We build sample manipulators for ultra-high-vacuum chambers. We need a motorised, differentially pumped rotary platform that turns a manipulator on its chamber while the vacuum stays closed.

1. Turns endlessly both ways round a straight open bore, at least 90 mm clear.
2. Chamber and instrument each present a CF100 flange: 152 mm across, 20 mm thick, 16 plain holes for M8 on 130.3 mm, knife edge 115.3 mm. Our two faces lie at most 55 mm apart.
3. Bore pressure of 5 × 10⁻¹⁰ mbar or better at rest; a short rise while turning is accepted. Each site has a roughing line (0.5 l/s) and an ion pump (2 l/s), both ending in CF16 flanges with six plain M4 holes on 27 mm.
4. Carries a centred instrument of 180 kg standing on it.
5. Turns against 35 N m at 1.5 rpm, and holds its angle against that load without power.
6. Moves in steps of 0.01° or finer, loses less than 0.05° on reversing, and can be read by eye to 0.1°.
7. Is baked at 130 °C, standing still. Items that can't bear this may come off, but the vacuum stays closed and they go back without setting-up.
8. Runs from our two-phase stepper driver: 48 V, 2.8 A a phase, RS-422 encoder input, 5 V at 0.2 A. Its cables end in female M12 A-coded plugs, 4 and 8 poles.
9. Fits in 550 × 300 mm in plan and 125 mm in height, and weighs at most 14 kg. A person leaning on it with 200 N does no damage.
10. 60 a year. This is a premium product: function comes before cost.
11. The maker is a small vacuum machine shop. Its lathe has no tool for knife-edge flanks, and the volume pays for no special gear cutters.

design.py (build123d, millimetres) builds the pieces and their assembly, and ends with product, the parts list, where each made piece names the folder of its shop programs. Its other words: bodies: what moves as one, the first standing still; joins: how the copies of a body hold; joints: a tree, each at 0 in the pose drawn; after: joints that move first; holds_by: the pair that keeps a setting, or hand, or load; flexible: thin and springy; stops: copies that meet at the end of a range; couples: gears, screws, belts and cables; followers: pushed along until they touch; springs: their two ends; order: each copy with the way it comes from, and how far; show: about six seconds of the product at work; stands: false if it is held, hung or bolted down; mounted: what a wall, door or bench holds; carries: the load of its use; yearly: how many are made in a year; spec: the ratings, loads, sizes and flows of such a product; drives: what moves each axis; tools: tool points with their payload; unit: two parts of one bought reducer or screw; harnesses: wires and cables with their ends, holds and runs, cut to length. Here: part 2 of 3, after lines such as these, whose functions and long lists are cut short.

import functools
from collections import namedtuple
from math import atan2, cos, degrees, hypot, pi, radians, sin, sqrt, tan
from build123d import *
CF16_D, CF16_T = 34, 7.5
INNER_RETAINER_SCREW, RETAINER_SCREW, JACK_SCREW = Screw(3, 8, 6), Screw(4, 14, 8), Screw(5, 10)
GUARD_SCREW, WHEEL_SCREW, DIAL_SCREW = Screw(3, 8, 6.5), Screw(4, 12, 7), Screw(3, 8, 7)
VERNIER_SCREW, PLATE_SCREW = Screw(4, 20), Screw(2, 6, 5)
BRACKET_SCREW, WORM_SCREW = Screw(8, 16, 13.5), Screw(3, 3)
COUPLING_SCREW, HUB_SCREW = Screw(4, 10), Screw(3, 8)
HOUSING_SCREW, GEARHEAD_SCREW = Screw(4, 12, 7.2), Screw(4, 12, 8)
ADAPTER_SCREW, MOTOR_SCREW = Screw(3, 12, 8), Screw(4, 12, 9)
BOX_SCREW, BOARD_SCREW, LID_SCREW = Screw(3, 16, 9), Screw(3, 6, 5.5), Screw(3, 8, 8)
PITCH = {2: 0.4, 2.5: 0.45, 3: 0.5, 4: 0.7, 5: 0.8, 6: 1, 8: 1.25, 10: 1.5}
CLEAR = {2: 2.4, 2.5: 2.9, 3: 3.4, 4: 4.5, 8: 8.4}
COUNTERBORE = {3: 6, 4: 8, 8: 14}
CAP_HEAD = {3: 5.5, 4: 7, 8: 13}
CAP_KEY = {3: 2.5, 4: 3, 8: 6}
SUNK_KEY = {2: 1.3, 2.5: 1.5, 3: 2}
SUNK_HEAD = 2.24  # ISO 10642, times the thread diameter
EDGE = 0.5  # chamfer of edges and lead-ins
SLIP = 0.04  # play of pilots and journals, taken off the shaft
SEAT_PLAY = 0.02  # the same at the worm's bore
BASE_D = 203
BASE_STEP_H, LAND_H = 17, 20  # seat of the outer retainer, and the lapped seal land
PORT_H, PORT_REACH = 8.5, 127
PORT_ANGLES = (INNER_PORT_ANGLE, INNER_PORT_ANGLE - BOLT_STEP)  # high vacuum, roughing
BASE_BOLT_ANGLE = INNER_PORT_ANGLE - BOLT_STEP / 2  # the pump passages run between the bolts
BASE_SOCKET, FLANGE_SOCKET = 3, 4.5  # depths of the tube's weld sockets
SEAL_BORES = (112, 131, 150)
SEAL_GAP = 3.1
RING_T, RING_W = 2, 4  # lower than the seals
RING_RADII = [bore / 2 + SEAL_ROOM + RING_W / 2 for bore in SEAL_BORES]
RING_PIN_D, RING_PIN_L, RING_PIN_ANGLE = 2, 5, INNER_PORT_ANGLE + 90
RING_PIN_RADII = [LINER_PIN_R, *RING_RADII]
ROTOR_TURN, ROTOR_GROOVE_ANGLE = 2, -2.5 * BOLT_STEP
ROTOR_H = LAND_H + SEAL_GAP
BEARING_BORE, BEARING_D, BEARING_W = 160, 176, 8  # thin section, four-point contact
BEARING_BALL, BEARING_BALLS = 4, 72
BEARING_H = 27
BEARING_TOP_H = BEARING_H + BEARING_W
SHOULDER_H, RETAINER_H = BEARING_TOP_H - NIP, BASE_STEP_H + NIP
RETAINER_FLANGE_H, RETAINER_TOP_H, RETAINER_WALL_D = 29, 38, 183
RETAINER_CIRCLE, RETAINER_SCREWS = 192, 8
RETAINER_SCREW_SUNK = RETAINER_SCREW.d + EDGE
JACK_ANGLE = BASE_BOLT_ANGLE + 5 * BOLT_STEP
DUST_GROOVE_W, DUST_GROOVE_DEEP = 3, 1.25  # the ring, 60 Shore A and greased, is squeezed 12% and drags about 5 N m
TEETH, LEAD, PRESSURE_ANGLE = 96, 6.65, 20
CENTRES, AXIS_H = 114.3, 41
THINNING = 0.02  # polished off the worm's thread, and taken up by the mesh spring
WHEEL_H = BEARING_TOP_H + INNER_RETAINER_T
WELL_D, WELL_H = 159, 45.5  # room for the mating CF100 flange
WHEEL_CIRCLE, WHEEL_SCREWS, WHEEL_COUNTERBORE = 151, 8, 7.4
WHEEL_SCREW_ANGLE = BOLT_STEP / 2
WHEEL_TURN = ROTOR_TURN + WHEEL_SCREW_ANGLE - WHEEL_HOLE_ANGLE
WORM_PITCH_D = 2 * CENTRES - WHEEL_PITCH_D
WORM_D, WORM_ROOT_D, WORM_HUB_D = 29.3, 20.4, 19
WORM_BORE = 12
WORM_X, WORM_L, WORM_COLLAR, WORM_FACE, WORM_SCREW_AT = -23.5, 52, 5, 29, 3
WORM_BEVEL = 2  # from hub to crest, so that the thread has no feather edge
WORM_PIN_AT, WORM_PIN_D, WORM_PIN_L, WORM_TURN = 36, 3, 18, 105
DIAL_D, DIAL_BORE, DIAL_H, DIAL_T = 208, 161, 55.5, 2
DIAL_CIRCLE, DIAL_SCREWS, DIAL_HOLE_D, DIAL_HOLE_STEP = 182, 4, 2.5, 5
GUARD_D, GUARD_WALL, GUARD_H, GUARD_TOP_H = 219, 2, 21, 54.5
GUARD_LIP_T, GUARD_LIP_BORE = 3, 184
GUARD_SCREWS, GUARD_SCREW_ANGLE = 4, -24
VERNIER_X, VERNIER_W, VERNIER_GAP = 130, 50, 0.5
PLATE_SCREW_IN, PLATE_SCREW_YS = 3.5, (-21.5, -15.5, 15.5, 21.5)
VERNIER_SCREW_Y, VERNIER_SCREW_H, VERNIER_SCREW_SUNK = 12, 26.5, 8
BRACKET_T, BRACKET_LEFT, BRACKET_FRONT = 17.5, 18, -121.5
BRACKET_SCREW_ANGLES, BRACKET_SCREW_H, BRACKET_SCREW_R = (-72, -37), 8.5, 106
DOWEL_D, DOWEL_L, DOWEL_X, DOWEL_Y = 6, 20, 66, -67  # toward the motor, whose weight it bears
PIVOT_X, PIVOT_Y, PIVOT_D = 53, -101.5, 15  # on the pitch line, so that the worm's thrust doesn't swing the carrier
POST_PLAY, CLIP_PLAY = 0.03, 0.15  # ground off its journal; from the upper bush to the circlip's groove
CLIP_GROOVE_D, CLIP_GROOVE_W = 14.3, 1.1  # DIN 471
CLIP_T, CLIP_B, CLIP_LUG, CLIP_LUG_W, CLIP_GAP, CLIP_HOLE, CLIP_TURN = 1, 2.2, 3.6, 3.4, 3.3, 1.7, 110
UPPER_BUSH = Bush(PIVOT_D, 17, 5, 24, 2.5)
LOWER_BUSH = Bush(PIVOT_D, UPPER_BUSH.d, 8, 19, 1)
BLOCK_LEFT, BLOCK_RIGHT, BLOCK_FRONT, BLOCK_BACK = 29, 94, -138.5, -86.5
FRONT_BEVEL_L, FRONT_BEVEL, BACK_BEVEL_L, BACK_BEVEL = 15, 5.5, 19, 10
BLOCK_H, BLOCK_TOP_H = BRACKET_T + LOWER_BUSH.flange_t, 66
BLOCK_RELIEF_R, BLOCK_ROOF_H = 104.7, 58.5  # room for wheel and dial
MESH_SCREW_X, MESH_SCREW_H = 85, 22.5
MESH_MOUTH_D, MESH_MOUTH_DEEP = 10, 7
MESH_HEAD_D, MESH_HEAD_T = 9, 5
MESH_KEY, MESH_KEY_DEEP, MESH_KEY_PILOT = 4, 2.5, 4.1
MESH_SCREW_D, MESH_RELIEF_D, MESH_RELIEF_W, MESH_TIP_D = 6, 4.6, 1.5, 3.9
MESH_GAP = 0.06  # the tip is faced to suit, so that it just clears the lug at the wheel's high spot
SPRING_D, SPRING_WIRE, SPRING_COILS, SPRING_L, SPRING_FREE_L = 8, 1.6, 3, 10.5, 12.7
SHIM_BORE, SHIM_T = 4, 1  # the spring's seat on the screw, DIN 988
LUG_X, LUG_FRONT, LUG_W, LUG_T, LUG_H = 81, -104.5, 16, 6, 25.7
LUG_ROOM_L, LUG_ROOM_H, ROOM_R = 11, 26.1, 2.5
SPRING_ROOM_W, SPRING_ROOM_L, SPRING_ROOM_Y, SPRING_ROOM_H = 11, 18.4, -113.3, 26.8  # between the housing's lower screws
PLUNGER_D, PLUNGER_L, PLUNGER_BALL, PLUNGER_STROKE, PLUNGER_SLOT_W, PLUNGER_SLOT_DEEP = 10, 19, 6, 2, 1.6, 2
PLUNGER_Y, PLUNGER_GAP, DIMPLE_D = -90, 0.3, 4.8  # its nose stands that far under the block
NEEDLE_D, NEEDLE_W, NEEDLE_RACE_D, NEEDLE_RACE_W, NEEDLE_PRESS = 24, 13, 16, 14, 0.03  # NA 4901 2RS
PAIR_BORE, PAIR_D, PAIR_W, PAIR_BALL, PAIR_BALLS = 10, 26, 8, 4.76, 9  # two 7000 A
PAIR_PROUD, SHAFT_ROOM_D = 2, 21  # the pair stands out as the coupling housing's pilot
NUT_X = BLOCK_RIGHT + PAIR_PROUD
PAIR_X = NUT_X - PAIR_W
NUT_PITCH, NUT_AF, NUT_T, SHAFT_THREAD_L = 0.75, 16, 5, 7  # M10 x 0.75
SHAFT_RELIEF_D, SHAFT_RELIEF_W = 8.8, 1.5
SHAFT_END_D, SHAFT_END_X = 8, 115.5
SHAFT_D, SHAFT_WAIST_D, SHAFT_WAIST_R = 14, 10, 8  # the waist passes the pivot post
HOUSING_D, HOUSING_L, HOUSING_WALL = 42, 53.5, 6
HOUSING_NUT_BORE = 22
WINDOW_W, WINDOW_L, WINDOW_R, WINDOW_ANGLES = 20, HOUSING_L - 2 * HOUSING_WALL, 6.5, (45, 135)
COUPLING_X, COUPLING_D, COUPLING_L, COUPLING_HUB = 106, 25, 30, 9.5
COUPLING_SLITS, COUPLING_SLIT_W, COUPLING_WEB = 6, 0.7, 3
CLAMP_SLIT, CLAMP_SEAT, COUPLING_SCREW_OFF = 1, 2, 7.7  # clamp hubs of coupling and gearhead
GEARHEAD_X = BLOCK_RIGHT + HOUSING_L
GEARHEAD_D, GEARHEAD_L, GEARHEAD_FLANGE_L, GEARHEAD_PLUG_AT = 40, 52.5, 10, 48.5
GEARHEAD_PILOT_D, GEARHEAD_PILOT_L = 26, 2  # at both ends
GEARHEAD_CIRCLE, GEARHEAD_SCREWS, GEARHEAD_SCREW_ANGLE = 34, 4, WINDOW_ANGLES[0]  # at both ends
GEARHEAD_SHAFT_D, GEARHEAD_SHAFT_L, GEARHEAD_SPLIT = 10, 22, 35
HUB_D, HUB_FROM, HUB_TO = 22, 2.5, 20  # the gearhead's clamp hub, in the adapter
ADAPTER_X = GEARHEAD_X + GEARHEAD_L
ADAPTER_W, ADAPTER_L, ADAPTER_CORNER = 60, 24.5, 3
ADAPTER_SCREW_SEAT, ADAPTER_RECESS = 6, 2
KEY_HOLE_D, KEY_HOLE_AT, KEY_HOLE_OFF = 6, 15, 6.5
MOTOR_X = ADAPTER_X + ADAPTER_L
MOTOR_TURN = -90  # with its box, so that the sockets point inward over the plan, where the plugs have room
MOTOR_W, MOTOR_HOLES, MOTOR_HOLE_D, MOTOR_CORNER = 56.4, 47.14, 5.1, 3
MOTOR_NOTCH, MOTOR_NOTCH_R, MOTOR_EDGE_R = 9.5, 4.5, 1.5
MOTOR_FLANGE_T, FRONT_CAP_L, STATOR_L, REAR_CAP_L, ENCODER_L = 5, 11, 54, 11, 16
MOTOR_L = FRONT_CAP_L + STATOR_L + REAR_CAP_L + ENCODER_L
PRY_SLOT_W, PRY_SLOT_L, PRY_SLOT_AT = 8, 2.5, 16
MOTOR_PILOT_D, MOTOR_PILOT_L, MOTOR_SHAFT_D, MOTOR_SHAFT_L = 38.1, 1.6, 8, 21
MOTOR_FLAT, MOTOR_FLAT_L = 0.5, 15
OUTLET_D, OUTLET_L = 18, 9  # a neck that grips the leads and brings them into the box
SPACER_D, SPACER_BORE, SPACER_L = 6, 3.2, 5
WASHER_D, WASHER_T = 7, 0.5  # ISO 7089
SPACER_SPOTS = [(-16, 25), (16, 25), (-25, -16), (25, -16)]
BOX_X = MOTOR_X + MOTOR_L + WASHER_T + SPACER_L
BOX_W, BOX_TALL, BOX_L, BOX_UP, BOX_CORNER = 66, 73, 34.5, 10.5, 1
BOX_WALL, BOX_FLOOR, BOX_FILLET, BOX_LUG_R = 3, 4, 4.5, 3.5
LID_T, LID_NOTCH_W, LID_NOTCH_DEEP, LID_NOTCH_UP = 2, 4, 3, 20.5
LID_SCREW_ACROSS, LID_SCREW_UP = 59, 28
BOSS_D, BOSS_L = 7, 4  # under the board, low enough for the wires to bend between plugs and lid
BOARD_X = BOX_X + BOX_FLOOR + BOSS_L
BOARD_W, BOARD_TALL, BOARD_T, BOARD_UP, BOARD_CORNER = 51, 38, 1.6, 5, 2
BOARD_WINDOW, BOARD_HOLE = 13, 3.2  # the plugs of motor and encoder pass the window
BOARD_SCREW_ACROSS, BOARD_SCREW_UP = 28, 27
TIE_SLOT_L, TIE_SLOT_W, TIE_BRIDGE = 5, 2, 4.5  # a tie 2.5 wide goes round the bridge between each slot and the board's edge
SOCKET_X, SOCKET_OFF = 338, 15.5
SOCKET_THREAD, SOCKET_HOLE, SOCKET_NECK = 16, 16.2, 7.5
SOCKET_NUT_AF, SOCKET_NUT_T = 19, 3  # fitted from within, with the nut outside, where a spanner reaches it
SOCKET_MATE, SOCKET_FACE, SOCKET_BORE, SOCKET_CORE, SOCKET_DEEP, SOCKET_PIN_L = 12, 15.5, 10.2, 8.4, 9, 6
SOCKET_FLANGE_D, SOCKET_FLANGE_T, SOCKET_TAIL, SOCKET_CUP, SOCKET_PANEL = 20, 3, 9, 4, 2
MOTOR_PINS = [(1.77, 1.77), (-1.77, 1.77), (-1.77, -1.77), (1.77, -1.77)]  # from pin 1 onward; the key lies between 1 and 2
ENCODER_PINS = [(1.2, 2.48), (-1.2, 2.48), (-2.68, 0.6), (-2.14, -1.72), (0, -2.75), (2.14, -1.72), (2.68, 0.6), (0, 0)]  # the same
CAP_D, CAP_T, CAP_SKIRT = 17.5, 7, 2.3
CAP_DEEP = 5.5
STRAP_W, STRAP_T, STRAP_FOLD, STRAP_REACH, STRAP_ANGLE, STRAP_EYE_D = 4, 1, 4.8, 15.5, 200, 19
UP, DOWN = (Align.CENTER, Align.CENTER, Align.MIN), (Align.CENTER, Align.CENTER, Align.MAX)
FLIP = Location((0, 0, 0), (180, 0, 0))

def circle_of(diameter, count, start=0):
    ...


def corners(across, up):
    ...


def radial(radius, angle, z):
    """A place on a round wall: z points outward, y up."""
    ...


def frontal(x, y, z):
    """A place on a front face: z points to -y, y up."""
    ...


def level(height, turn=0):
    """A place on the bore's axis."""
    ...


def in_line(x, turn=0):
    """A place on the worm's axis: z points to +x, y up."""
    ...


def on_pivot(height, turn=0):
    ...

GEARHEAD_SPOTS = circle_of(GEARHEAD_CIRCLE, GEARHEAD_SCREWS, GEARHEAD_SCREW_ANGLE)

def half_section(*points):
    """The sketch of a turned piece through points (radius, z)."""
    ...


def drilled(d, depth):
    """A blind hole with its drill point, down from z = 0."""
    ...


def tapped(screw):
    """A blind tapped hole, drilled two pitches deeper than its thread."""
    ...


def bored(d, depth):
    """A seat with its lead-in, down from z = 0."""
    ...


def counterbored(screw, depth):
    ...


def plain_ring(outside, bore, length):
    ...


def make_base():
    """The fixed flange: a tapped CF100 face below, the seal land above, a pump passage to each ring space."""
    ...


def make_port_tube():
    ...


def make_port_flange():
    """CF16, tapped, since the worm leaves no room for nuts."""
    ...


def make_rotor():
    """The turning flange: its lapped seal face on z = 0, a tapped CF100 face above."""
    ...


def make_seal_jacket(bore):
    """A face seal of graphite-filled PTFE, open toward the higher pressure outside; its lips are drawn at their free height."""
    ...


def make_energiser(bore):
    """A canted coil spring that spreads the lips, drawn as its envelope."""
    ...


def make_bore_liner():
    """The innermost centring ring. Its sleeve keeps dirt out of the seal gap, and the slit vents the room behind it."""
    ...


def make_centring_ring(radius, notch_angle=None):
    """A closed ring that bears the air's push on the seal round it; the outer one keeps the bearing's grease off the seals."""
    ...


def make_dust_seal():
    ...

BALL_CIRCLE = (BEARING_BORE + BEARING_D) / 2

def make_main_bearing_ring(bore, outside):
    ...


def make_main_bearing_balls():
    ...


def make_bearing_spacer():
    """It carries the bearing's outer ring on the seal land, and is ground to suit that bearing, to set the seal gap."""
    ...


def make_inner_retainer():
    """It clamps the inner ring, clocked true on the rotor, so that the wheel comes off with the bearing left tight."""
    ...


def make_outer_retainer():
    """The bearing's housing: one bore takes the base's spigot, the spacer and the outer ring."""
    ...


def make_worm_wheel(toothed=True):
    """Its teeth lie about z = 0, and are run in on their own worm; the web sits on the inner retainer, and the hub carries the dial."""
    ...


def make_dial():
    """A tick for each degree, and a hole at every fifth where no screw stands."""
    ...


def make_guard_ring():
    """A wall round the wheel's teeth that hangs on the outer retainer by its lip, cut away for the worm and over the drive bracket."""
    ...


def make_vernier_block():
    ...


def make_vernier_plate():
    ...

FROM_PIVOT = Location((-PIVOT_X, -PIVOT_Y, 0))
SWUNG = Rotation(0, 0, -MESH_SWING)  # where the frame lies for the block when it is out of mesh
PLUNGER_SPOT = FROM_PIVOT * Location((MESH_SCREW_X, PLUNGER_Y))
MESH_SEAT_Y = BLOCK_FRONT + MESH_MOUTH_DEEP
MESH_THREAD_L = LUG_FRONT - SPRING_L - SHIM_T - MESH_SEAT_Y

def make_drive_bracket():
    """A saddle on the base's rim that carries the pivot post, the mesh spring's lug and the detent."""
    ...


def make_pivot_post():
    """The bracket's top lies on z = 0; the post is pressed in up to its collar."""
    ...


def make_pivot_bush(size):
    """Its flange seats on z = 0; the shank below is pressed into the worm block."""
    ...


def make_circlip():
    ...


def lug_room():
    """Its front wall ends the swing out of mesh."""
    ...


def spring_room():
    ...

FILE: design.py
def make_worm_block():
    """Its underside lies on z = 0, and its roof reaches over the dial."""
    datum = FROM_PIVOT * Location((0, 0, -BLOCK_H))
    axis = Plane(datum * Location((0, -CENTRES, AXIS_H)) * Plane.YZ.location)
    with BuildPart() as block:
        with BuildSketch(FROM_PIVOT):
            Polygon((BLOCK_RIGHT, BLOCK_FRONT), (BLOCK_RIGHT, BLOCK_BACK), (BLOCK_LEFT + BACK_BEVEL_L, BLOCK_BACK), (BLOCK_LEFT, BLOCK_BACK - BACK_BEVEL),
                    (BLOCK_LEFT, BLOCK_FRONT + FRONT_BEVEL), (BLOCK_LEFT + FRONT_BEVEL_L, BLOCK_FRONT), align=None)
        extrude(amount=BLOCK_TOP_H - BLOCK_H)
        chamfer(block.edges().group_by(Axis.Z)[-1], EDGE)
        with Locations(datum, SWUNG * datum):
            Cylinder(BLOCK_RELIEF_R, BLOCK_ROOF_H, align=UP, mode=Mode.SUBTRACT)
        extrude(lug_room(), LUG_ROOM_H - BLOCK_H, mode=Mode.SUBTRACT)
        extrude(spring_room(), SPRING_ROOM_H - BLOCK_H, mode=Mode.SUBTRACT)
        with Locations(SWUNG * PLUNGER_SPOT):  # the detent's dimple
            Cone(DIMPLE_D / 2, 0, DIMPLE_D / 2, align=UP, mode=Mode.SUBTRACT)
        with Locations(FLIP, Location((0, 0, BLOCK_TOP_H - BLOCK_H))):  # one bore for both pivot bushes
            add(bored(UPPER_BUSH.d, BLOCK_TOP_H - BLOCK_H), mode=Mode.SUBTRACT)
        with Locations(axis.offset(BLOCK_LEFT).location * FLIP):  # seats of the worm's bearings
            add(bored(NEEDLE_D - NEEDLE_PRESS, NEEDLE_W), mode=Mode.SUBTRACT)
        with Locations(axis.offset(BLOCK_RIGHT)):
            add(bored(PAIR_D, 2 * PAIR_W - PAIR_PROUD), mode=Mode.SUBTRACT)
            Hole(SHAFT_ROOM_D / 2)
            with PolarLocations(GEARHEAD_CIRCLE / 2, GEARHEAD_SCREWS, GEARHEAD_SCREW_ANGLE):
                add(tapped(HOUSING_SCREW), mode=Mode.SUBTRACT)
        with Locations(datum * frontal(MESH_SCREW_X, BLOCK_FRONT, MESH_SCREW_H)):  # tapped
            CounterBoreHole(MESH_SCREW_D / 2, MESH_MOUTH_D / 2, MESH_MOUTH_DEEP, SPRING_ROOM_Y - BLOCK_FRONT)
    return block.part


def make_mesh_screw():
    """Its head seats on z = 0; the long tip guides the spring and backs it up."""
    head, crest, relief, tip = (d / 2 for d in (MESH_HEAD_D, MESH_SCREW_D, MESH_RELIEF_D, MESH_TIP_D))
    end = MESH_SEAT_Y - LUG_FRONT + MESH_GAP
    with BuildPart() as screw:
        revolve(half_section((0, end), (tip, end), (tip, -MESH_THREAD_L), (crest - EDGE, -MESH_THREAD_L), (crest, EDGE - MESH_THREAD_L),
                             (crest, -MESH_RELIEF_W), (relief, -MESH_RELIEF_W), (relief, 0), (head, 0), (head, MESH_HEAD_T - EDGE),
                             (head - EDGE, MESH_HEAD_T), (0, MESH_HEAD_T)), Axis.Z)
        with Locations((0, 0, MESH_HEAD_T)):  # the broach's pilot
            add(drilled(MESH_KEY_PILOT, MESH_KEY_DEEP + EDGE), mode=Mode.SUBTRACT)
        extrude(hexagon(MESH_KEY, MESH_HEAD_T), -MESH_KEY_DEEP, mode=Mode.SUBTRACT)
    return screw.part


def make_mesh_spring():
    """Drawn as its envelope, at the fitted length."""
    return plain_ring(SPRING_D, SPRING_D - 2 * SPRING_WIRE, SPRING_L)


def make_spring_seat():
    return plain_ring(SPRING_D, SHIM_BORE, SHIM_T)


def make_plunger_body():
    """Its nose, rolled in over the ball, lies on z = 0."""
    with BuildPart() as body:
        Cylinder(PLUNGER_D / 2, PLUNGER_L, align=DOWN)
        chamfer(body.edges().filter_by(GeomType.CIRCLE), 0.08 * PLUNGER_D)
        with Locations((0, 0, PLUNGER_STROKE - PLUNGER_BALL / 2)):
            Cone(PLUNGER_BALL / 2 + 0.05, 0.48 * PLUNGER_BALL, PLUNGER_BALL / 2 - PLUNGER_STROKE, align=UP, mode=Mode.SUBTRACT)
            Cylinder(PLUNGER_BALL / 2 + 0.05, PLUNGER_BALL / 2 + PLUNGER_STROKE, align=DOWN, mode=Mode.SUBTRACT)
        with Locations((0, 0, -PLUNGER_L)):
            Box(PLUNGER_D, PLUNGER_SLOT_W, PLUNGER_SLOT_DEEP, align=UP, mode=Mode.SUBTRACT)
    return body.part


def make_plunger_ball():
    with BuildPart() as ball:
        with Locations((0, 0, PLUNGER_STROKE - PLUNGER_BALL / 2)):
            Sphere(PLUNGER_BALL / 2)
    return ball.part


# Where the worm's groove crosses its own +x side: the thread then stands in a gap of the wheel.
WORM_GROOVE_AT = (LEAD * ((WHEEL_TURN + 90) * TEETH + WORM_TURN) / 360 - WORM_X) % LEAD


def make_worm():
    """Its free end lies on z = 0; a cross pin drives it, and a set screw takes up the bore's play."""
    hub, root, crest, end = WORM_HUB_D / 2, WORM_ROOT_D / 2, WORM_D / 2, WORM_COLLAR + WORM_FACE
    over = crest + EDGE
    narrow, wide = (LEAD / 4 + THINNING / 2 + (r - WORM_PITCH_D / 2) * tan(radians(PRESSURE_ANGLE)) for r in (root, over))
    with BuildPart() as groove:
        with BuildLine() as path:
            Helix(LEAD, LEAD, WORM_PITCH_D / 2)
        sweep(half_section((root, -narrow), (over, -wide), (over, wide), (root, narrow)), path.line, is_frenet=True)
    with BuildPart() as worm:
        revolve(half_section((0, 0), (hub - EDGE, 0), (hub, EDGE), (hub, WORM_COLLAR), (crest, WORM_COLLAR + WORM_BEVEL),
                             (crest, end - WORM_BEVEL), (hub, end), (hub, WORM_L - EDGE), (hub - EDGE, WORM_L), (0, WORM_L)).rotate(Axis.Z, 90), Axis.Z)
        for turn in range(-1, int(end / LEAD)):
            with Locations((0, 0, WORM_GROOVE_AT + turn * LEAD)):
                add(groove.part, mode=Mode.SUBTRACT)
        Hole(WORM_BORE / 2)
        with Locations(radial(0, 0, WORM_PIN_AT)):
            Hole(WORM_PIN_D / 2)
        with Locations(radial(0, 0, WORM_SCREW_AT)):  # tapped
            Cylinder(WORM_SCREW.d / 2, WORM_HUB_D, align=UP, mode=Mode.SUBTRACT)
    return worm.part


def make_worm_shaft(waisted=True):
    """Seats of worm and needle bearing, waist, journal of the bearing pair, lock nut thread and coupling end."""
    seat, race, body, journal, relief, tail = (d / 2 for d in (WORM_BORE - SEAT_PLAY, WORM_BORE, SHAFT_D, PAIR_BORE, SHAFT_RELIEF_D, SHAFT_END_D))
    shoulder, nut, end = (x - WORM_X for x in (PAIR_X - PAIR_W, NUT_X, SHAFT_END_X))
    collar, neck, thread = WORM_L + NEEDLE_RACE_W, nut - SHAFT_RELIEF_W / 2, nut + SHAFT_THREAD_L
    with BuildPart() as shaft:
        revolve(half_section((0, 0), (seat - EDGE, 0), (seat, EDGE), (seat, WORM_L), (race, WORM_L), (race, collar), (body, collar),
                             (body, shoulder), (journal, shoulder), (journal, neck), (relief, neck), (relief, neck + SHAFT_RELIEF_W),
                             (journal, neck + SHAFT_RELIEF_W), (journal, thread - EDGE), (journal - EDGE, thread),
                             (tail, thread), (tail, end - EDGE), (tail - EDGE, end), (0, end)), Axis.Z)
        if waisted:
            with Locations((0, 0, PIVOT_X - WORM_X)):
                Torus(SHAFT_WAIST_D / 2 + SHAFT_WAIST_R, SHAFT_WAIST_R, mode=Mode.SUBTRACT)
        with Locations(radial(0, 0, WORM_PIN_AT)):
            Hole(WORM_PIN_D / 2)
    return shaft.part


def make_needle_bearing_inner():
    return plain_ring(NEEDLE_RACE_D, WORM_BORE, NEEDLE_RACE_W)


def make_needle_bearing_outer():
    """The outer ring with its needles and seals."""
    return plain_ring(NEEDLE_D, NEEDLE_RACE_D + SLIP, NEEDLE_W)


PAIR_BALL_R = (PAIR_BORE + PAIR_D) / 4


def make_thrust_bearing_outer():
    """Its back, with the high shoulder, lies on z = 0."""
    high, low = PAIR_BALL_R + 0.2 * PAIR_BALL, PAIR_BALL_R + 0.47 * PAIR_BALL
    with BuildPart() as ring:
        revolve(half_section((high, 0), (PAIR_D / 2, 0), (PAIR_D / 2, PAIR_W), (low, PAIR_W), (low, PAIR_W / 2), (high, PAIR_W / 2)), Axis.Z)
        with Locations((0, 0, PAIR_W / 2)):
            Torus(PAIR_BALL_R, 0.505 * PAIR_BALL, mode=Mode.SUBTRACT)
    return ring.part


def make_thrust_bearing_inner():
    """The inner ring with its balls."""
    with BuildPart() as ring:
        Cylinder(PAIR_BALL_R - 0.3 * PAIR_BALL, PAIR_W, align=UP)
        Hole(PAIR_BORE / 2)
        with Locations((0, 0, PAIR_W / 2)):
            with PolarLocations(PAIR_BALL_R, PAIR_BALLS):
                Sphere(PAIR_BALL / 2)
    return ring.part


# ---- Coupling, gearhead and adapter


def make_coupling_housing(windows=WINDOW_ANGLES):
    """Two crossing slots make four windows, each over a screw at either end."""
    with BuildPart() as housing:
        Cylinder(HOUSING_D / 2, HOUSING_L, align=UP)
        chamfer(housing.edges().filter_by(GeomType.CIRCLE), EDGE)
        with Locations((0, 0, HOUSING_L)):
            add(bored(GEARHEAD_PILOT_D, HOUSING_L - HOUSING_WALL), mode=Mode.SUBTRACT)
        with Locations(FLIP):  # this end is faced to suit, so that it nips the pair's outer rings by 0.02 as it seats on the block
            add(bored(PAIR_D, PAIR_PROUD), mode=Mode.SUBTRACT)
        Hole(HOUSING_NUT_BORE / 2)
        for angle in windows:
            with BuildSketch(radial(0, angle, HOUSING_L / 2)):
                RectangleRounded(WINDOW_W, WINDOW_L, WINDOW_R)
            extrude(amount=HOUSING_D, both=True, mode=Mode.SUBTRACT)
        with PolarLocations(GEARHEAD_CIRCLE / 2, GEARHEAD_SCREWS, GEARHEAD_SCREW_ANGLE):
            Hole(CLEAR[HOUSING_SCREW.d] / 2)
    return housing.part


def make_coupling():
    """A slit coupling with a clamp hub and its screw at each end."""
    flexure = COUPLING_L - 2 * COUPLING_HUB
    with BuildPart() as coupling:
        Cylinder(COUPLING_D / 2, COUPLING_L, align=UP)
        chamfer(coupling.edges().filter_by(GeomType.CIRCLE), EDGE)
        with Locations((0, 0, COUPLING_L)):
            CounterBoreHole(SHAFT_END_D / 2, GEARHEAD_SHAFT_D / 2, COUPLING_L - COUPLING_HUB)
        for k in range(COUPLING_SLITS):
            with BuildSketch(Plane.XY.offset(COUPLING_HUB + k * (flexure - COUPLING_SLIT_W) / (COUPLING_SLITS - 1))):
                Circle(COUPLING_D)
                Rectangle(2 * COUPLING_D, COUPLING_WEB, rotation=45 + 90 * k, mode=Mode.SUBTRACT)
            extrude(amount=COUPLING_SLIT_W, mode=Mode.SUBTRACT)
        for z in (COUPLING_HUB / 2, COUPLING_L - COUPLING_HUB / 2):  # clamp slits and screws
            with Locations((-COUPLING_D / 2, 0, z)):
                Box(COUPLING_D, CLAMP_SLIT, COUPLING_HUB, mode=Mode.SUBTRACT)
            with Locations(frontal(-COUPLING_SCREW_OFF, -CLAMP_SEAT, z)):
                Cylinder((CAP_HEAD[COUPLING_SCREW.d] + EDGE) / 2, COUPLING_D, align=UP, mode=Mode.SUBTRACT)
                add(make_cap_screw(COUPLING_SCREW))
    return coupling.part


def make_gearhead_flange():
    """The gearhead's output face lies on z = 0, its motor end toward +z."""
    with BuildPart() as flange:
        Cylinder(GEARHEAD_D / 2, GEARHEAD_FLANGE_L, align=UP)
        Cylinder((GEARHEAD_PILOT_D - SLIP) / 2, GEARHEAD_PILOT_L, align=DOWN)
        Hole(GEARHEAD_SHAFT_D / 2 + 0.05)
        with PolarLocations(GEARHEAD_CIRCLE / 2, GEARHEAD_SCREWS, GEARHEAD_SCREW_ANGLE):
            Cylinder(GEARHEAD_SCREW.d / 2, GEARHEAD_SCREW.tapped, align=UP, mode=Mode.SUBTRACT)
    return flange.part


def make_gearhead_case():
    with BuildPart() as case:
        with Locations((0, 0, GEARHEAD_L)):
            Cylinder(GEARHEAD_D / 2, GEARHEAD_L - GEARHEAD_FLANGE_L, align=DOWN)
            Cylinder((GEARHEAD_PILOT_D - SLIP) / 2, GEARHEAD_PILOT_L, align=UP)
            Hole(GEARHEAD_SHAFT_D / 2 + 0.05)
            with PolarLocations(GEARHEAD_CIRCLE / 2, GEARHEAD_SCREWS, GEARHEAD_SCREW_ANGLE):
                Cylinder(ADAPTER_SCREW.d / 2, ADAPTER_SCREW.tapped, align=DOWN, mode=Mode.SUBTRACT)
        with Locations(radial(GEARHEAD_D / 2, 90, GEARHEAD_PLUG_AT)):  # sunk grease plug
            Cylinder(1.5, 1.5, align=DOWN, mode=Mode.SUBTRACT)
    return case.part


def make_gearhead_output():
    with BuildPart() as shaft:
        with Locations((0, 0, -GEARHEAD_SHAFT_L)):
            Cylinder(GEARHEAD_SHAFT_D / 2, GEARHEAD_SHAFT_L + GEARHEAD_SPLIT, align=UP)
        chamfer(shaft.edges().sort_by(Axis.Z)[0], EDGE)
    return shaft.part


HUB_SCREW_SEAT = frontal(KEY_HOLE_OFF, CLAMP_SEAT, GEARHEAD_L + KEY_HOLE_AT) * FLIP


def make_gearhead_input():
    """The sun pinion's shank with its slit clamp hub."""
    with BuildPart() as hub:
        with Locations((0, 0, GEARHEAD_L + HUB_TO)):
            Cylinder(HUB_D / 2, HUB_TO - HUB_FROM, align=DOWN)
            Cylinder(GEARHEAD_SHAFT_D / 2, GEARHEAD_L + HUB_TO - GEARHEAD_SPLIT - EDGE, align=DOWN)
            Cylinder(MOTOR_SHAFT_D / 2, HUB_TO - HUB_FROM - EDGE, align=DOWN, mode=Mode.SUBTRACT)
            Box(HUB_D, CLAMP_SLIT, 2 * (HUB_TO - KEY_HOLE_AT), align=(Align.MIN, Align.CENTER, Align.MAX), mode=Mode.SUBTRACT)
        with Locations(HUB_SCREW_SEAT):
            Cylinder(COUNTERBORE[HUB_SCREW.d] / 2, HUB_D, align=UP, mode=Mode.SUBTRACT)
            CounterBoreHole(HUB_SCREW.d / 2, CLEAR[HUB_SCREW.d] / 2, CLAMP_SEAT)
    return hub.part


def make_motor_adapter():
    """The gearhead seats on z = 0, the motor on the other face, to NEMA 23; the side hole reaches the clamp hub's screw."""
    with BuildPart() as adapter:
        with BuildSketch() as square:
            Rectangle(ADAPTER_W, ADAPTER_W)
            chamfer(square.vertices(), ADAPTER_CORNER)
        extrude(amount=ADAPTER_L)
        with Locations(FLIP):
            add(bored(GEARHEAD_PILOT_D, ADAPTER_L), mode=Mode.SUBTRACT)
        with Locations((0, 0, ADAPTER_L)):
            add(bored(MOTOR_PILOT_D, ADAPTER_RECESS), mode=Mode.SUBTRACT)
            with PolarLocations(GEARHEAD_CIRCLE / 2, GEARHEAD_SCREWS, GEARHEAD_SCREW_ANGLE):
                CounterBoreHole(**counterbored(ADAPTER_SCREW, ADAPTER_L - ADAPTER_SCREW_SEAT))
            with Locations(*corners(MOTOR_HOLES, MOTOR_HOLES)):
                add(tapped(MOTOR_SCREW), mode=Mode.SUBTRACT)
        with Locations(frontal(KEY_HOLE_OFF, 0, KEY_HOLE_AT)):
            Cylinder(KEY_HOLE_D / 2, ADAPTER_W, align=DOWN, mode=Mode.SUBTRACT)
    return adapter.part


# ---- Stepper motor: its flange's face lies on z = 0, its body toward +z


def motor_section(z):
    """The square body, with a channel for a screw head down each corner."""
    with BuildSketch(Plane.XY.offset(z)) as section:
        Rectangle(MOTOR_W, MOTOR_W)
        with Locations(*corners(MOTOR_W, MOTOR_W)):
            RectangleRounded(2 * MOTOR_NOTCH, 2 * MOTOR_NOTCH, MOTOR_NOTCH_R, mode=Mode.SUBTRACT)
        fillet([v for v in section.vertices() if max(abs(v.X), abs(v.Y)) > MOTOR_W / 2 - EDGE], MOTOR_EDGE_R)
    return section.sketch


def make_motor_front_cap():
    with BuildPart() as cap:
        with BuildSketch():
            RectangleRounded(MOTOR_W, MOTOR_W, MOTOR_CORNER)
        extrude(amount=MOTOR_FLANGE_T)
        extrude(motor_section(MOTOR_FLANGE_T), FRONT_CAP_L - MOTOR_FLANGE_T)
        Cylinder((MOTOR_PILOT_D - SLIP) / 2, MOTOR_PILOT_L, align=DOWN)
        Hole(MOTOR_SHAFT_D / 2 + 0.05)
        with Locations(*corners(MOTOR_HOLES, MOTOR_HOLES)):
            Hole(MOTOR_HOLE_D / 2)
        with PolarLocations(MOTOR_W / 2, 4):
            with Locations((0, -PRY_SLOT_AT)):
                Box(2 * PRY_SLOT_L, PRY_SLOT_W, PRY_SLOT_L, align=UP, mode=Mode.SUBTRACT)
    return cap.part


def make_motor_stator():
    with BuildPart() as stator:
        extrude(motor_section(FRONT_CAP_L), STATOR_L)
    return stator.part


def make_motor_rear_cap():
    with BuildPart() as cap:
        extrude(motor_section(FRONT_CAP_L + STATOR_L), REAR_CAP_L)
    return cap.part


def make_motor_encoder():
    with BuildPart() as cover:
        extrude(motor_section(MOTOR_L - ENCODER_L), ENCODER_L)
        with Locations((0, 0, MOTOR_L)):
            Cylinder(OUTLET_D / 2, OUTLET_L, align=UP)
            with Locations(*SPACER_SPOTS):
                Cylinder(BOX_SCREW.d / 2, BOX_SCREW.tapped, align=DOWN, mode=Mode.SUBTRACT)
    return cover.part


def make_motor_shaft():
    with BuildPart() as shaft:
        with Locations((0, 0, -MOTOR_SHAFT_L)):
            Cylinder(MOTOR_SHAFT_D / 2, MOTOR_SHAFT_L + FRONT_CAP_L - EDGE, align=UP)
        chamfer(shaft.edges().sort_by(Axis.Z)[0], EDGE)
        with Locations((MOTOR_SHAFT_D - MOTOR_FLAT, 0, -MOTOR_SHAFT_L)):
            Box(MOTOR_SHAFT_D, MOTOR_SHAFT_D, MOTOR_FLAT_L, align=UP, mode=Mode.SUBTRACT)
    return shaft.part


# ---- Connection box


def make_connection_box():
    """Milled from the lid's side; its origin lies on the motor's axis, outside the floor."""
    with BuildPart() as box:
        with BuildSketch(Plane((0, BOX_UP, 0))):
            RectangleRounded(BOX_W, BOX_TALL, BOX_CORNER)
        extrude(amount=BOX_L)
        with BuildSketch(Plane((0, BOX_UP, BOX_FLOOR))) as pocket:
            Rectangle(BOX_W - 2 * BOX_WALL, BOX_TALL - 2 * BOX_WALL)
            with Locations(*corners(LID_SCREW_ACROSS, LID_SCREW_UP)):
                Circle(BOX_LUG_R, mode=Mode.SUBTRACT)
            fillet([v for v in pocket.vertices() if abs(v.X) > BOX_W / 2 - BOX_WALL - EDGE], BOX_FILLET)
        extrude(amount=BOX_L, mode=Mode.SUBTRACT)
        Hole((OUTLET_D + EDGE) / 2)
        with Locations(*SPACER_SPOTS):
            Hole(CLEAR[BOX_SCREW.d] / 2)
        with Locations((0, BOARD_UP, BOX_FLOOR + BOSS_L)):
            with Locations(*corners(BOARD_SCREW_ACROSS, BOARD_SCREW_UP)):
                Cylinder(BOSS_D / 2, BOSS_L, align=DOWN)
                add(tapped(BOARD_SCREW), mode=Mode.SUBTRACT)
        with Locations((0, BOX_UP, BOX_L)):
            with Locations(*corners(LID_SCREW_ACROSS, LID_SCREW_UP)):
                add(tapped(LID_SCREW), mode=Mode.SUBTRACT)
        with Locations(*[frontal(side * SOCKET_OFF, BOX_UP + BOX_TALL / 2, SOCKET_X - BOX_X) for side in (-1, 1)]):
            Cylinder(SOCKET_HOLE / 2, BOX_WALL, align=UP, mode=Mode.SUBTRACT)
    return box.part


def make_box_lid():
    with BuildPart() as lid:
        with BuildSketch():
            RectangleRounded(BOX_W, BOX_TALL, BOX_CORNER)
            with Locations((-BOX_W / 2, LID_NOTCH_UP), (BOX_W / 2, LID_NOTCH_UP)):  # pry notches
                RectangleRounded(2 * LID_NOTCH_DEEP, LID_NOTCH_W, BOX_CORNER, mode=Mode.SUBTRACT)
        extrude(amount=LID_T)
        with Locations(*corners(LID_SCREW_ACROSS, LID_SCREW_UP)):
            Hole(CLEAR[LID_SCREW.d] / 2)
    return lid.part


def make_junction_board():
    """It links the motor's leads to their socket and carries the encoder's RS-422 line driver."""
    with BuildPart() as board:
        with BuildSketch():
            with Locations((0, BOARD_UP)):
                RectangleRounded(BOARD_W, BOARD_TALL, BOARD_CORNER)
                with Locations(*corners(BOARD_SCREW_ACROSS, BOARD_SCREW_UP)):
                    Circle(BOARD_HOLE / 2, mode=Mode.SUBTRACT)
                with GridLocations(BOARD_W - 2 * TIE_BRIDGE - TIE_SLOT_W, 0, 2, 1):
                    SlotOverall(TIE_SLOT_L, TIE_SLOT_W, rotation=90, mode=Mode.SUBTRACT)
            Circle(BOARD_WINDOW / 2, mode=Mode.SUBTRACT)
        extrude(amount=BOARD_T)
    return board.part


def make_box_spacer():
    return plain_ring(SPACER_D, SPACER_BORE, SPACER_L)


def make_spacer_washer():
    return plain_ring(WASHER_D, SPACER_BORE, WASHER_T)


def make_socket_shell():
    """Its flange seats on z = 0, inside the wall, where its rubber ring grips while the nut is tightened."""
    with BuildPart() as shell:
        for d, length in ((SOCKET_THREAD, SOCKET_NECK), (SOCKET_MATE, SOCKET_FACE)):
            Cylinder(d / 2, length, align=UP)
            chamfer(shell.edges().sort_by(Axis.Z)[-1], 0.4)
        Cylinder(SOCKET_FLANGE_D / 2, SOCKET_FLANGE_T, align=DOWN)
        Cylinder(SOCKET_THREAD / 2, SOCKET_TAIL, align=DOWN)
        Hole(SOCKET_BORE / 2)
    return shell.part


def make_socket_insert(pins, pin_d):
    with BuildPart() as insert:
        with Locations((0, 0, -SOCKET_TAIL)):
            Cylinder(SOCKET_BORE / 2 + 0.02, SOCKET_TAIL + SOCKET_FACE, align=UP)
        with Locations((0, 0, SOCKET_FACE)):
            Hole(SOCKET_CORE / 2, SOCKET_DEEP)
        with Locations((0, SOCKET_CORE / 2, SOCKET_FACE)):  # key of the coding
            Box(0.9, 0.7, SOCKET_DEEP, align=DOWN)
        with Locations(*pins):
            Hole(pin_d / 2 + 0.23)
    return insert.part

def make_socket_contacts(pins, pin_d):
    low, high = -SOCKET_TAIL - SOCKET_CUP, SOCKET_FACE - SOCKET_DEEP
    with BuildPart() as contacts:
        with Locations(*[(x, y, low) for x, y in pins]):
            Cylinder(pin_d / 2 + 0.2, high - low, align=UP)
            Cylinder(pin_d / 2 + 0.02, SOCKET_CUP - 0.8, align=UP, mode=Mode.SUBTRACT)
        with Locations(*[(x, y, high) for x, y in pins]):
            Cylinder(pin_d / 2, SOCKET_PIN_L, align=UP)
    return contacts.part


def make_socket_nut():
    with BuildPart() as nut:
        extrude(hexagon(SOCKET_NUT_AF, SOCKET_PANEL), SOCKET_NUT_T)
        Hole(SOCKET_THREAD / 2 + 0.04)
    return nut.part


def make_socket_cap():
    """A screw-on dust cap with its folded strap, whose eye lies round the socket; its head stands on z = 0."""
    with BuildPart() as cap:
        Cylinder(CAP_D / 2, CAP_T, align=UP)
        fillet(cap.edges().sort_by(Axis.Z)[-1], 2 * EDGE)
        Cylinder(SOCKET_THREAD / 2, CAP_SKIRT, align=DOWN)
        Cylinder(SOCKET_MATE / 2, 2 * CAP_DEEP, mode=Mode.SUBTRACT)
        with BuildSketch(Plane.XZ.shift_origin((0, 0, STRAP_T - STRAP_FOLD / 2))):
            SlotOverall(2 * STRAP_REACH, STRAP_FOLD)
            SlotOverall(2 * (STRAP_REACH - STRAP_T), STRAP_FOLD - 2 * STRAP_T, mode=Mode.SUBTRACT)
            with Locations(((SOCKET_THREAD + EDGE) / 2, 0)):
                Rectangle(2 * STRAP_REACH, STRAP_FOLD, align=(Align.MAX, Align.CENTER), mode=Mode.SUBTRACT)
        extrude(amount=STRAP_W / 2, both=True)
        with Locations((0, 0, STRAP_T - STRAP_FOLD)):
            add(plain_ring(STRAP_EYE_D, SOCKET_HOLE, STRAP_T))
    return cap.part


# ---- Standard fasteners


def shank(d, length):
    """The points of a screw's section from its neck round the chamfered tip."""
    return (d / 2, 0.12 * d - length), (0.38 * d, -length), (0, -length)


def hexagon(across_flats, z):
    with BuildSketch(Plane.XY.offset(z)) as flats:
        RegularPolygon(across_flats / 2, 6, major_radius=False)
    return flats.sketch


@functools.cache
def make_cap_screw(size):
    """ISO 4762."""
    d, length = size.d, size.length
    head = CAP_HEAD[d] / 2
    with BuildPart() as screw:
        revolve(half_section((0, d), (head - 0.1 * d, d), (head, 0.9 * d), (head, 0), (d / 2, 0), *shank(d, length)), Axis.Z)
        extrude(hexagon(CAP_KEY[d], d), -0.55 * d, mode=Mode.SUBTRACT)
    return screw.part


@functools.cache
def make_sunk_screw(size):
    """ISO 10642."""
    d, length = size.d, size.length
    head = SUNK_HEAD * d / 2
    with BuildPart() as screw:
        revolve(half_section((0, 0), (head, 0), (d / 2, d / 2 - head), *shank(d, length)), Axis.Z)
        extrude(hexagon(SUNK_KEY[d], 0), -0.45 * d, mode=Mode.SUBTRACT)
    return screw.part


@functools.cache
def make_button_screw(size):
    """ISO 7380."""
    d, length = size.d, size.length
    head, tall = 0.95 * d, 0.55 * d
    with BuildPart() as screw:
        with BuildSketch(Plane.XZ):
            with BuildLine():
                Polyline((head, 0.15 * tall), (head, 0), (d / 2, 0), *shank(d, length), (0, tall), (0.42 * head, tall))
                ThreePointArc((0.42 * head, tall), (0.78 * head, 0.65 * tall), (head, 0.15 * tall))
            make_face()
        revolve(axis=Axis.Z)
        extrude(hexagon(SUNK_KEY[d], tall), -0.35 * d, mode=Mode.SUBTRACT)
    return screw.part


@functools.cache
def make_set_screw(size):
    """ISO 4026."""
    d, length = size.d, size.length
    with BuildPart() as screw:
        revolve(half_section((0, 0), (d / 2, 0), *shank(d, length)), Axis.Z)
        extrude(hexagon(d / 2, 0), -0.4 * length, mode=Mode.SUBTRACT)
    return screw.part


def make_lock_nut():
    """ISO 4035."""
    with BuildPart() as nut:
        Cylinder(0.59 * NUT_AF, NUT_T, align=UP)
        chamfer(nut.edges().filter_by(GeomType.CIRCLE), 0.08 * NUT_AF)
        extrude(hexagon(NUT_AF, 0), NUT_T, mode=Mode.INTERSECT)
        Hole(PAIR_BORE / 2)
    return nut.part


def make_dowel(d, length):
    with BuildPart() as dowel:
        Cylinder(d / 2, length, align=UP)
        chamfer(dowel.edges().filter_by(GeomType.CIRCLE), EDGE)
    return dowel.part


@functools.cache
def make_spring_pin(d, length):
    """ISO 8752, as pressed in, down from z = 0."""
    with BuildPart() as pin:
        Cylinder(d / 2, length, align=DOWN)
        chamfer(pin.edges().filter_by(GeomType.CIRCLE), 0.1 * d)
        Hole(0.3 * d)
        Box(0.12 * d, d, length, align=(Align.CENTER, Align.MAX, Align.MAX), mode=Mode.SUBTRACT)
    return pin.part


if __name__ == "__main__":
    seal_plane, rotor_bearing = level(LAND_H + SEAL_GAP / 2), level(BEARING_H, ROTOR_TURN)
    worm, gearhead, motor = in_line(WORM_X, WORM_TURN), in_line(GEARHEAD_X), in_line(MOTOR_X, MOTOR_TURN)
    lid, box_roof = in_line(BOX_X + BOX_L, MOTOR_TURN) * Location((0, BOX_UP)), BOX_UP + BOX_TALL / 2 - BOX_WALL
    motor_socket, encoder_socket = (in_line(SOCKET_X, MOTOR_TURN) * Location((side * SOCKET_OFF, box_roof)) * Plane.ZX.location for side in (-1, 1))
    on_lug, back_to_back = level(0) * frontal(MESH_SCREW_X, LUG_FRONT, MESH_SCREW_H), (in_line(PAIR_X) * FLIP, in_line(PAIR_X))
    on_wall = Location((0, 0, BOX_WALL - SOCKET_PANEL))
    board_screws = corners(BOARD_SCREW_ACROSS, BOARD_SCREW_UP)
    inner_screws, wheel_screws = (circle_of(WHEEL_CIRCLE, WHEEL_SCREWS, side * WHEEL_SCREW_ANGLE) for side in (-1, 1))
    outer_screws = circle_of(RETAINER_CIRCLE, RETAINER_SCREWS, BASE_BOLT_ANGLE)
    guard_screws = circle_of(RETAINER_CIRCLE, GUARD_SCREWS, GUARD_SCREW_ANGLE)
    dial_screws = circle_of(DIAL_CIRCLE, DIAL_SCREWS, WHEEL_SCREW_ANGLE)
    vernier_seat = level(0) * radial(VERNIER_X - VERNIER_SCREW_SUNK, 0, VERNIER_SCREW_H)
    ring_pins = [spot for radius in RING_PIN_RADII for spot in circle_of(2 * radius, 2, RING_PIN_ANGLE)]
    port_tube, port_flange = make_port_tube(), make_port_flange()
    socket_shell, socket_cap, socket_nut = make_socket_shell(), make_socket_cap(), make_socket_nut()

    assembly = Compound(children=[
        level(0) * make_base(),  # Base-1
        *[level(0) * radial(BASE_D / 2 - BASE_SOCKET, angle, PORT_H) * port_tube for angle in PORT_ANGLES],  # Port tube
        *[level(0) * radial(PORT_REACH - CF16_T, angle, PORT_H) * port_flange for angle in PORT_ANGLES],  # Port flange
        *[level(LAND_H + RING_T) * spot * make_spring_pin(RING_PIN_D, RING_PIN_L) for spot in ring_pins],  # Ring pin
        level(LAND_H) * make_bore_liner(),  # Bore liner-1
        level(LAND_H) * make_centring_ring(RING_RADII[0], PORT_ANGLES[0]),  # Inner centring ring-1
        level(LAND_H) * make_centring_ring(RING_RADII[1], PORT_ANGLES[1]),  # Middle centring ring-1
        level(LAND_H) * make_centring_ring(RING_RADII[2]),  # Outer centring ring-1
        seal_plane * make_seal_jacket(SEAL_BORES[0]),  # Inner seal-1
        seal_plane * make_seal_jacket(SEAL_BORES[1]),  # Middle seal-1
        seal_plane * make_seal_jacket(SEAL_BORES[2]),  # Outer seal-1
        seal_plane * make_energiser(SEAL_BORES[0]),  # Inner energiser-1
        seal_plane * make_energiser(SEAL_BORES[1]),  # Middle energiser-1
        seal_plane * make_energiser(SEAL_BORES[2]),  # Outer energiser-1
        level(LAND_H) * make_bearing_spacer(),  # Bearing spacer-1
        level(ROTOR_H, ROTOR_TURN) * make_rotor(),  # Rotor-1
        rotor_bearing * make_main_bearing_ring(BEARING_BORE, BALL_CIRCLE - 0.6 * BEARING_BALL),  # Main bearing inner ring-1
        rotor_bearing * make_main_bearing_balls(),  # Main bearing balls-1
        level(BEARING_H) * make_main_bearing_ring(BALL_CIRCLE + 0.6 * BEARING_BALL, BEARING_D),  # Main bearing outer ring-1
        level(BEARING_TOP_H, ROTOR_TURN) * make_inner_retainer(),  # Inner retainer-1
        *[level(WHEEL_H, ROTOR_TURN) * spot * make_sunk_screw(INNER_RETAINER_SCREW) for spot in inner_screws],  # Inner retainer screw
        level(RETAINER_H) * make_outer_retainer(),  # Outer retainer-1
        *[level(RETAINER_FLANGE_H - RETAINER_SCREW_SUNK) * spot * make_cap_screw(RETAINER_SCREW) for spot in outer_screws],  # Outer retainer screw
        *[level(RETAINER_FLANGE_H - 1) * spot * make_set_screw(JACK_SCREW) for spot in circle_of(RETAINER_CIRCLE, 2, JACK_ANGLE)],  # Jacking screw
        level(GUARD_H) * make_guard_ring(),  # Guard ring-1
        *[level(RETAINER_FLANGE_H + GUARD_LIP_T) * spot * make_sunk_screw(GUARD_SCREW) for spot in guard_screws],  # Guard screw
        level((RETAINER_TOP_H + WHEEL_H + DUST_GROOVE_DEEP) / 2) * make_dust_seal(),  # Dust seal-1
        level(AXIS_H, WHEEL_TURN) * make_worm_wheel(),  # Worm wheel-1
        *[level(WELL_H - WHEEL_SCREW.d, ROTOR_TURN) * spot * make_cap_screw(WHEEL_SCREW) for spot in wheel_screws],  # Wheel screw
        level(DIAL_H, ROTOR_TURN + WHEEL_SCREW_ANGLE) * make_dial(),  # Dial-1
        *[level(DIAL_H + DIAL_T, ROTOR_TURN) * spot * make_button_screw(DIAL_SCREW) for spot in dial_screws],  # Dial screw
        level(GUARD_H) * Location((VERNIER_X, 0)) * make_vernier_block(),  # Vernier block-1
        *[vernier_seat * Location((side * VERNIER_SCREW_Y, 0)) * make_cap_screw(VERNIER_SCREW) for side in (-1, 1)],  # Vernier block screw
        level(DIAL_H) * Location((VERNIER_X, 0)) * make_vernier_plate(),  # Vernier plate-1
        *[level(DIAL_H + DIAL_T) * Location((VERNIER_X - PLATE_SCREW_IN, y)) * make_sunk_screw(PLATE_SCREW) for y in PLATE_SCREW_YS],  # Vernier plate screw
        level(0) * frontal(DOWEL_X, DOWEL_Y, BRACKET_SCREW_H) * make_dowel(DOWEL_D, DOWEL_L),  # Bracket dowel-1
        on_pivot(0) * make_drive_bracket(),  # Drive bracket-1
        *[level(0) * radial(BRACKET_SCREW_R, angle, BRACKET_SCREW_H) * make_cap_screw(BRACKET_SCREW) for angle in BRACKET_SCREW_ANGLES],  # Bracket screw
        on_pivot(BRACKET_T) * make_pivot_post(),  # Pivot post-1
        on_pivot(BLOCK_H - PLUNGER_GAP) * PLUNGER_SPOT * make_plunger_body(),  # Ball plunger body-1
        on_pivot(BLOCK_H - PLUNGER_STROKE) * PLUNGER_SPOT * make_plunger_ball(),  # Ball plunger ball-1
        on_pivot(BLOCK_H) * FLIP * make_pivot_bush(LOWER_BUSH),  # Lower pivot bush-1
        on_pivot(BLOCK_TOP_H) * make_pivot_bush(UPPER_BUSH),  # Upper pivot bush-1
        on_pivot(BLOCK_TOP_H + UPPER_BUSH.flange_t + CLIP_PLAY + CLIP_GROOVE_W - CLIP_T, CLIP_TURN) * make_circlip(),  # Circlip-1
        on_pivot(BLOCK_H) * make_worm_block(),  # Worm block-1
        level(0) * frontal(MESH_SCREW_X, MESH_SEAT_Y, MESH_SCREW_H) * make_mesh_screw(),  # Mesh screw-1
        on_lug * make_mesh_spring(),  # Mesh spring-1
        on_lug * Location((0, 0, SPRING_L)) * make_spring_seat(),  # Spring seat-1
        worm * make_worm(),  # Worm-1
        worm * make_worm_shaft(),  # Worm shaft-1
        worm * radial(WORM_PIN_L / 2, 0, WORM_PIN_AT) * make_spring_pin(WORM_PIN_D, WORM_PIN_L),  # Worm pin-1
        worm * radial((WORM_BORE - SEAT_PLAY) / 2 + WORM_SCREW.length, 0, WORM_SCREW_AT) * make_set_screw(WORM_SCREW),  # Worm set screw-1
        in_line(WORM_X + WORM_L) * make_needle_bearing_inner(),  # Needle bearing inner ring-1
        in_line(BLOCK_LEFT) * make_needle_bearing_outer(),  # Needle bearing outer ring-1
        *[place * make_thrust_bearing_inner() for place in back_to_back],  # Thrust bearing inner ring
        *[place * make_thrust_bearing_outer() for place in back_to_back],  # Thrust bearing outer ring
        in_line(NUT_X) * make_lock_nut(),  # Lock nut-1
        in_line(BLOCK_RIGHT) * make_coupling_housing(),  # Coupling housing-1
        *[in_line(BLOCK_RIGHT + HOUSING_WALL) * spot * make_cap_screw(HOUSING_SCREW) for spot in GEARHEAD_SPOTS],  # Housing screw
        in_line(COUPLING_X, WORM_TURN) * make_coupling(),  # Coupling-1
        gearhead * make_gearhead_flange(),  # Gearhead flange-1
        gearhead * make_gearhead_case(),  # Gearhead case-1
        gearhead * make_gearhead_output(),  # Gearhead output-1
        gearhead * make_gearhead_input(),  # Gearhead input-1
        gearhead * HUB_SCREW_SEAT * make_cap_screw(HUB_SCREW),  # Hub screw-1
        *[in_line(GEARHEAD_X - HOUSING_WALL) * spot * FLIP * make_cap_screw(GEARHEAD_SCREW) for spot in GEARHEAD_SPOTS],  # Gearhead screw
        in_line(ADAPTER_X) * make_motor_adapter(),  # Motor adapter-1
        *[in_line(ADAPTER_X + ADAPTER_SCREW_SEAT) * spot * make_cap_screw(ADAPTER_SCREW) for spot in GEARHEAD_SPOTS],  # Adapter screw
        motor * make_motor_front_cap(),  # Motor front cap-1
        motor * make_motor_stator(),  # Motor stator-1
        motor * make_motor_rear_cap(),  # Motor rear cap-1
        motor * make_motor_encoder(),  # Motor encoder-1
        in_line(MOTOR_X) * make_motor_shaft(),  # Motor shaft-1
        *[in_line(MOTOR_X + MOTOR_FLANGE_T) * spot * make_cap_screw(MOTOR_SCREW) for spot in corners(MOTOR_HOLES, MOTOR_HOLES)],  # Motor screw
        *[in_line(MOTOR_X + MOTOR_L, MOTOR_TURN) * Location(spot) * make_spacer_washer() for spot in SPACER_SPOTS],  # Spacer washer
        *[in_line(BOX_X - SPACER_L, MOTOR_TURN) * Location(spot) * make_box_spacer() for spot in SPACER_SPOTS],  # Box spacer
        in_line(BOX_X, MOTOR_TURN) * make_connection_box(),  # Connection box-1
        *[in_line(BOX_X + BOX_FLOOR, MOTOR_TURN) * Location(spot) * make_cap_screw(BOX_SCREW) for spot in SPACER_SPOTS],  # Box screw
        in_line(BOARD_X, MOTOR_TURN) * make_junction_board(),  # Junction board-1
        *[in_line(BOARD_X + BOARD_T, MOTOR_TURN) * Location((0, BOARD_UP)) * spot * make_button_screw(BOARD_SCREW) for spot in board_screws],  # Board screw
        motor_socket * socket_shell,  # Power socket shell-1
        motor_socket * make_socket_insert(MOTOR_PINS, 1),  # Power socket insert-1
        motor_socket * make_socket_contacts(MOTOR_PINS, 1),  # Power socket contacts-1
        motor_socket * on_wall * socket_nut,  # Power socket nut-1
        encoder_socket * socket_shell,  # Signal socket shell-1
        encoder_socket * make_socket_insert(ENCODER_PINS, 0.8),  # Signal socket insert-1
        encoder_socket * make_socket_contacts(ENCODER_PINS, 0.8),  # Signal socket contacts-1
        encoder_socket * on_wall * socket_nut,  # Signal socket nut-1
        *[socket * Location((0, 0, SOCKET_FACE - CAP_DEEP), (0, 0, STRAP_ANGLE)) * socket_cap for socket in (motor_socket, encoder_socket)],  # Socket cap
        lid * make_box_lid(),  # Box lid-1
        *[lid * Location((0, 0, LID_T)) * spot * make_button_screw(LID_SCREW) for spot in corners(LID_SCREW_ACROSS, LID_SCREW_UP)],  # Lid screw
    ])


# ---- The product


def made(name, material, finish, **more):
    return {name: {"folder": name.lower().replace(" ", "_"), "material": material, "finish": finish, **more}}


def unit(sold_as, parts):
    return {name: {"bought": sold_as, "material": material, "finish": finish, "grams": grams, **({"threads": threads} if threads else {})}
            for name, (material, finish, grams, *threads) in parts.items()}


def thread(d, start, end, spot=Location(), male=False, pitch=None):
    x, y, _ = spot.position
    return {"male": male, "d": d, "pitch": pitch or PITCH[d], "from": [x, y, start], "to": [x, y, end]}
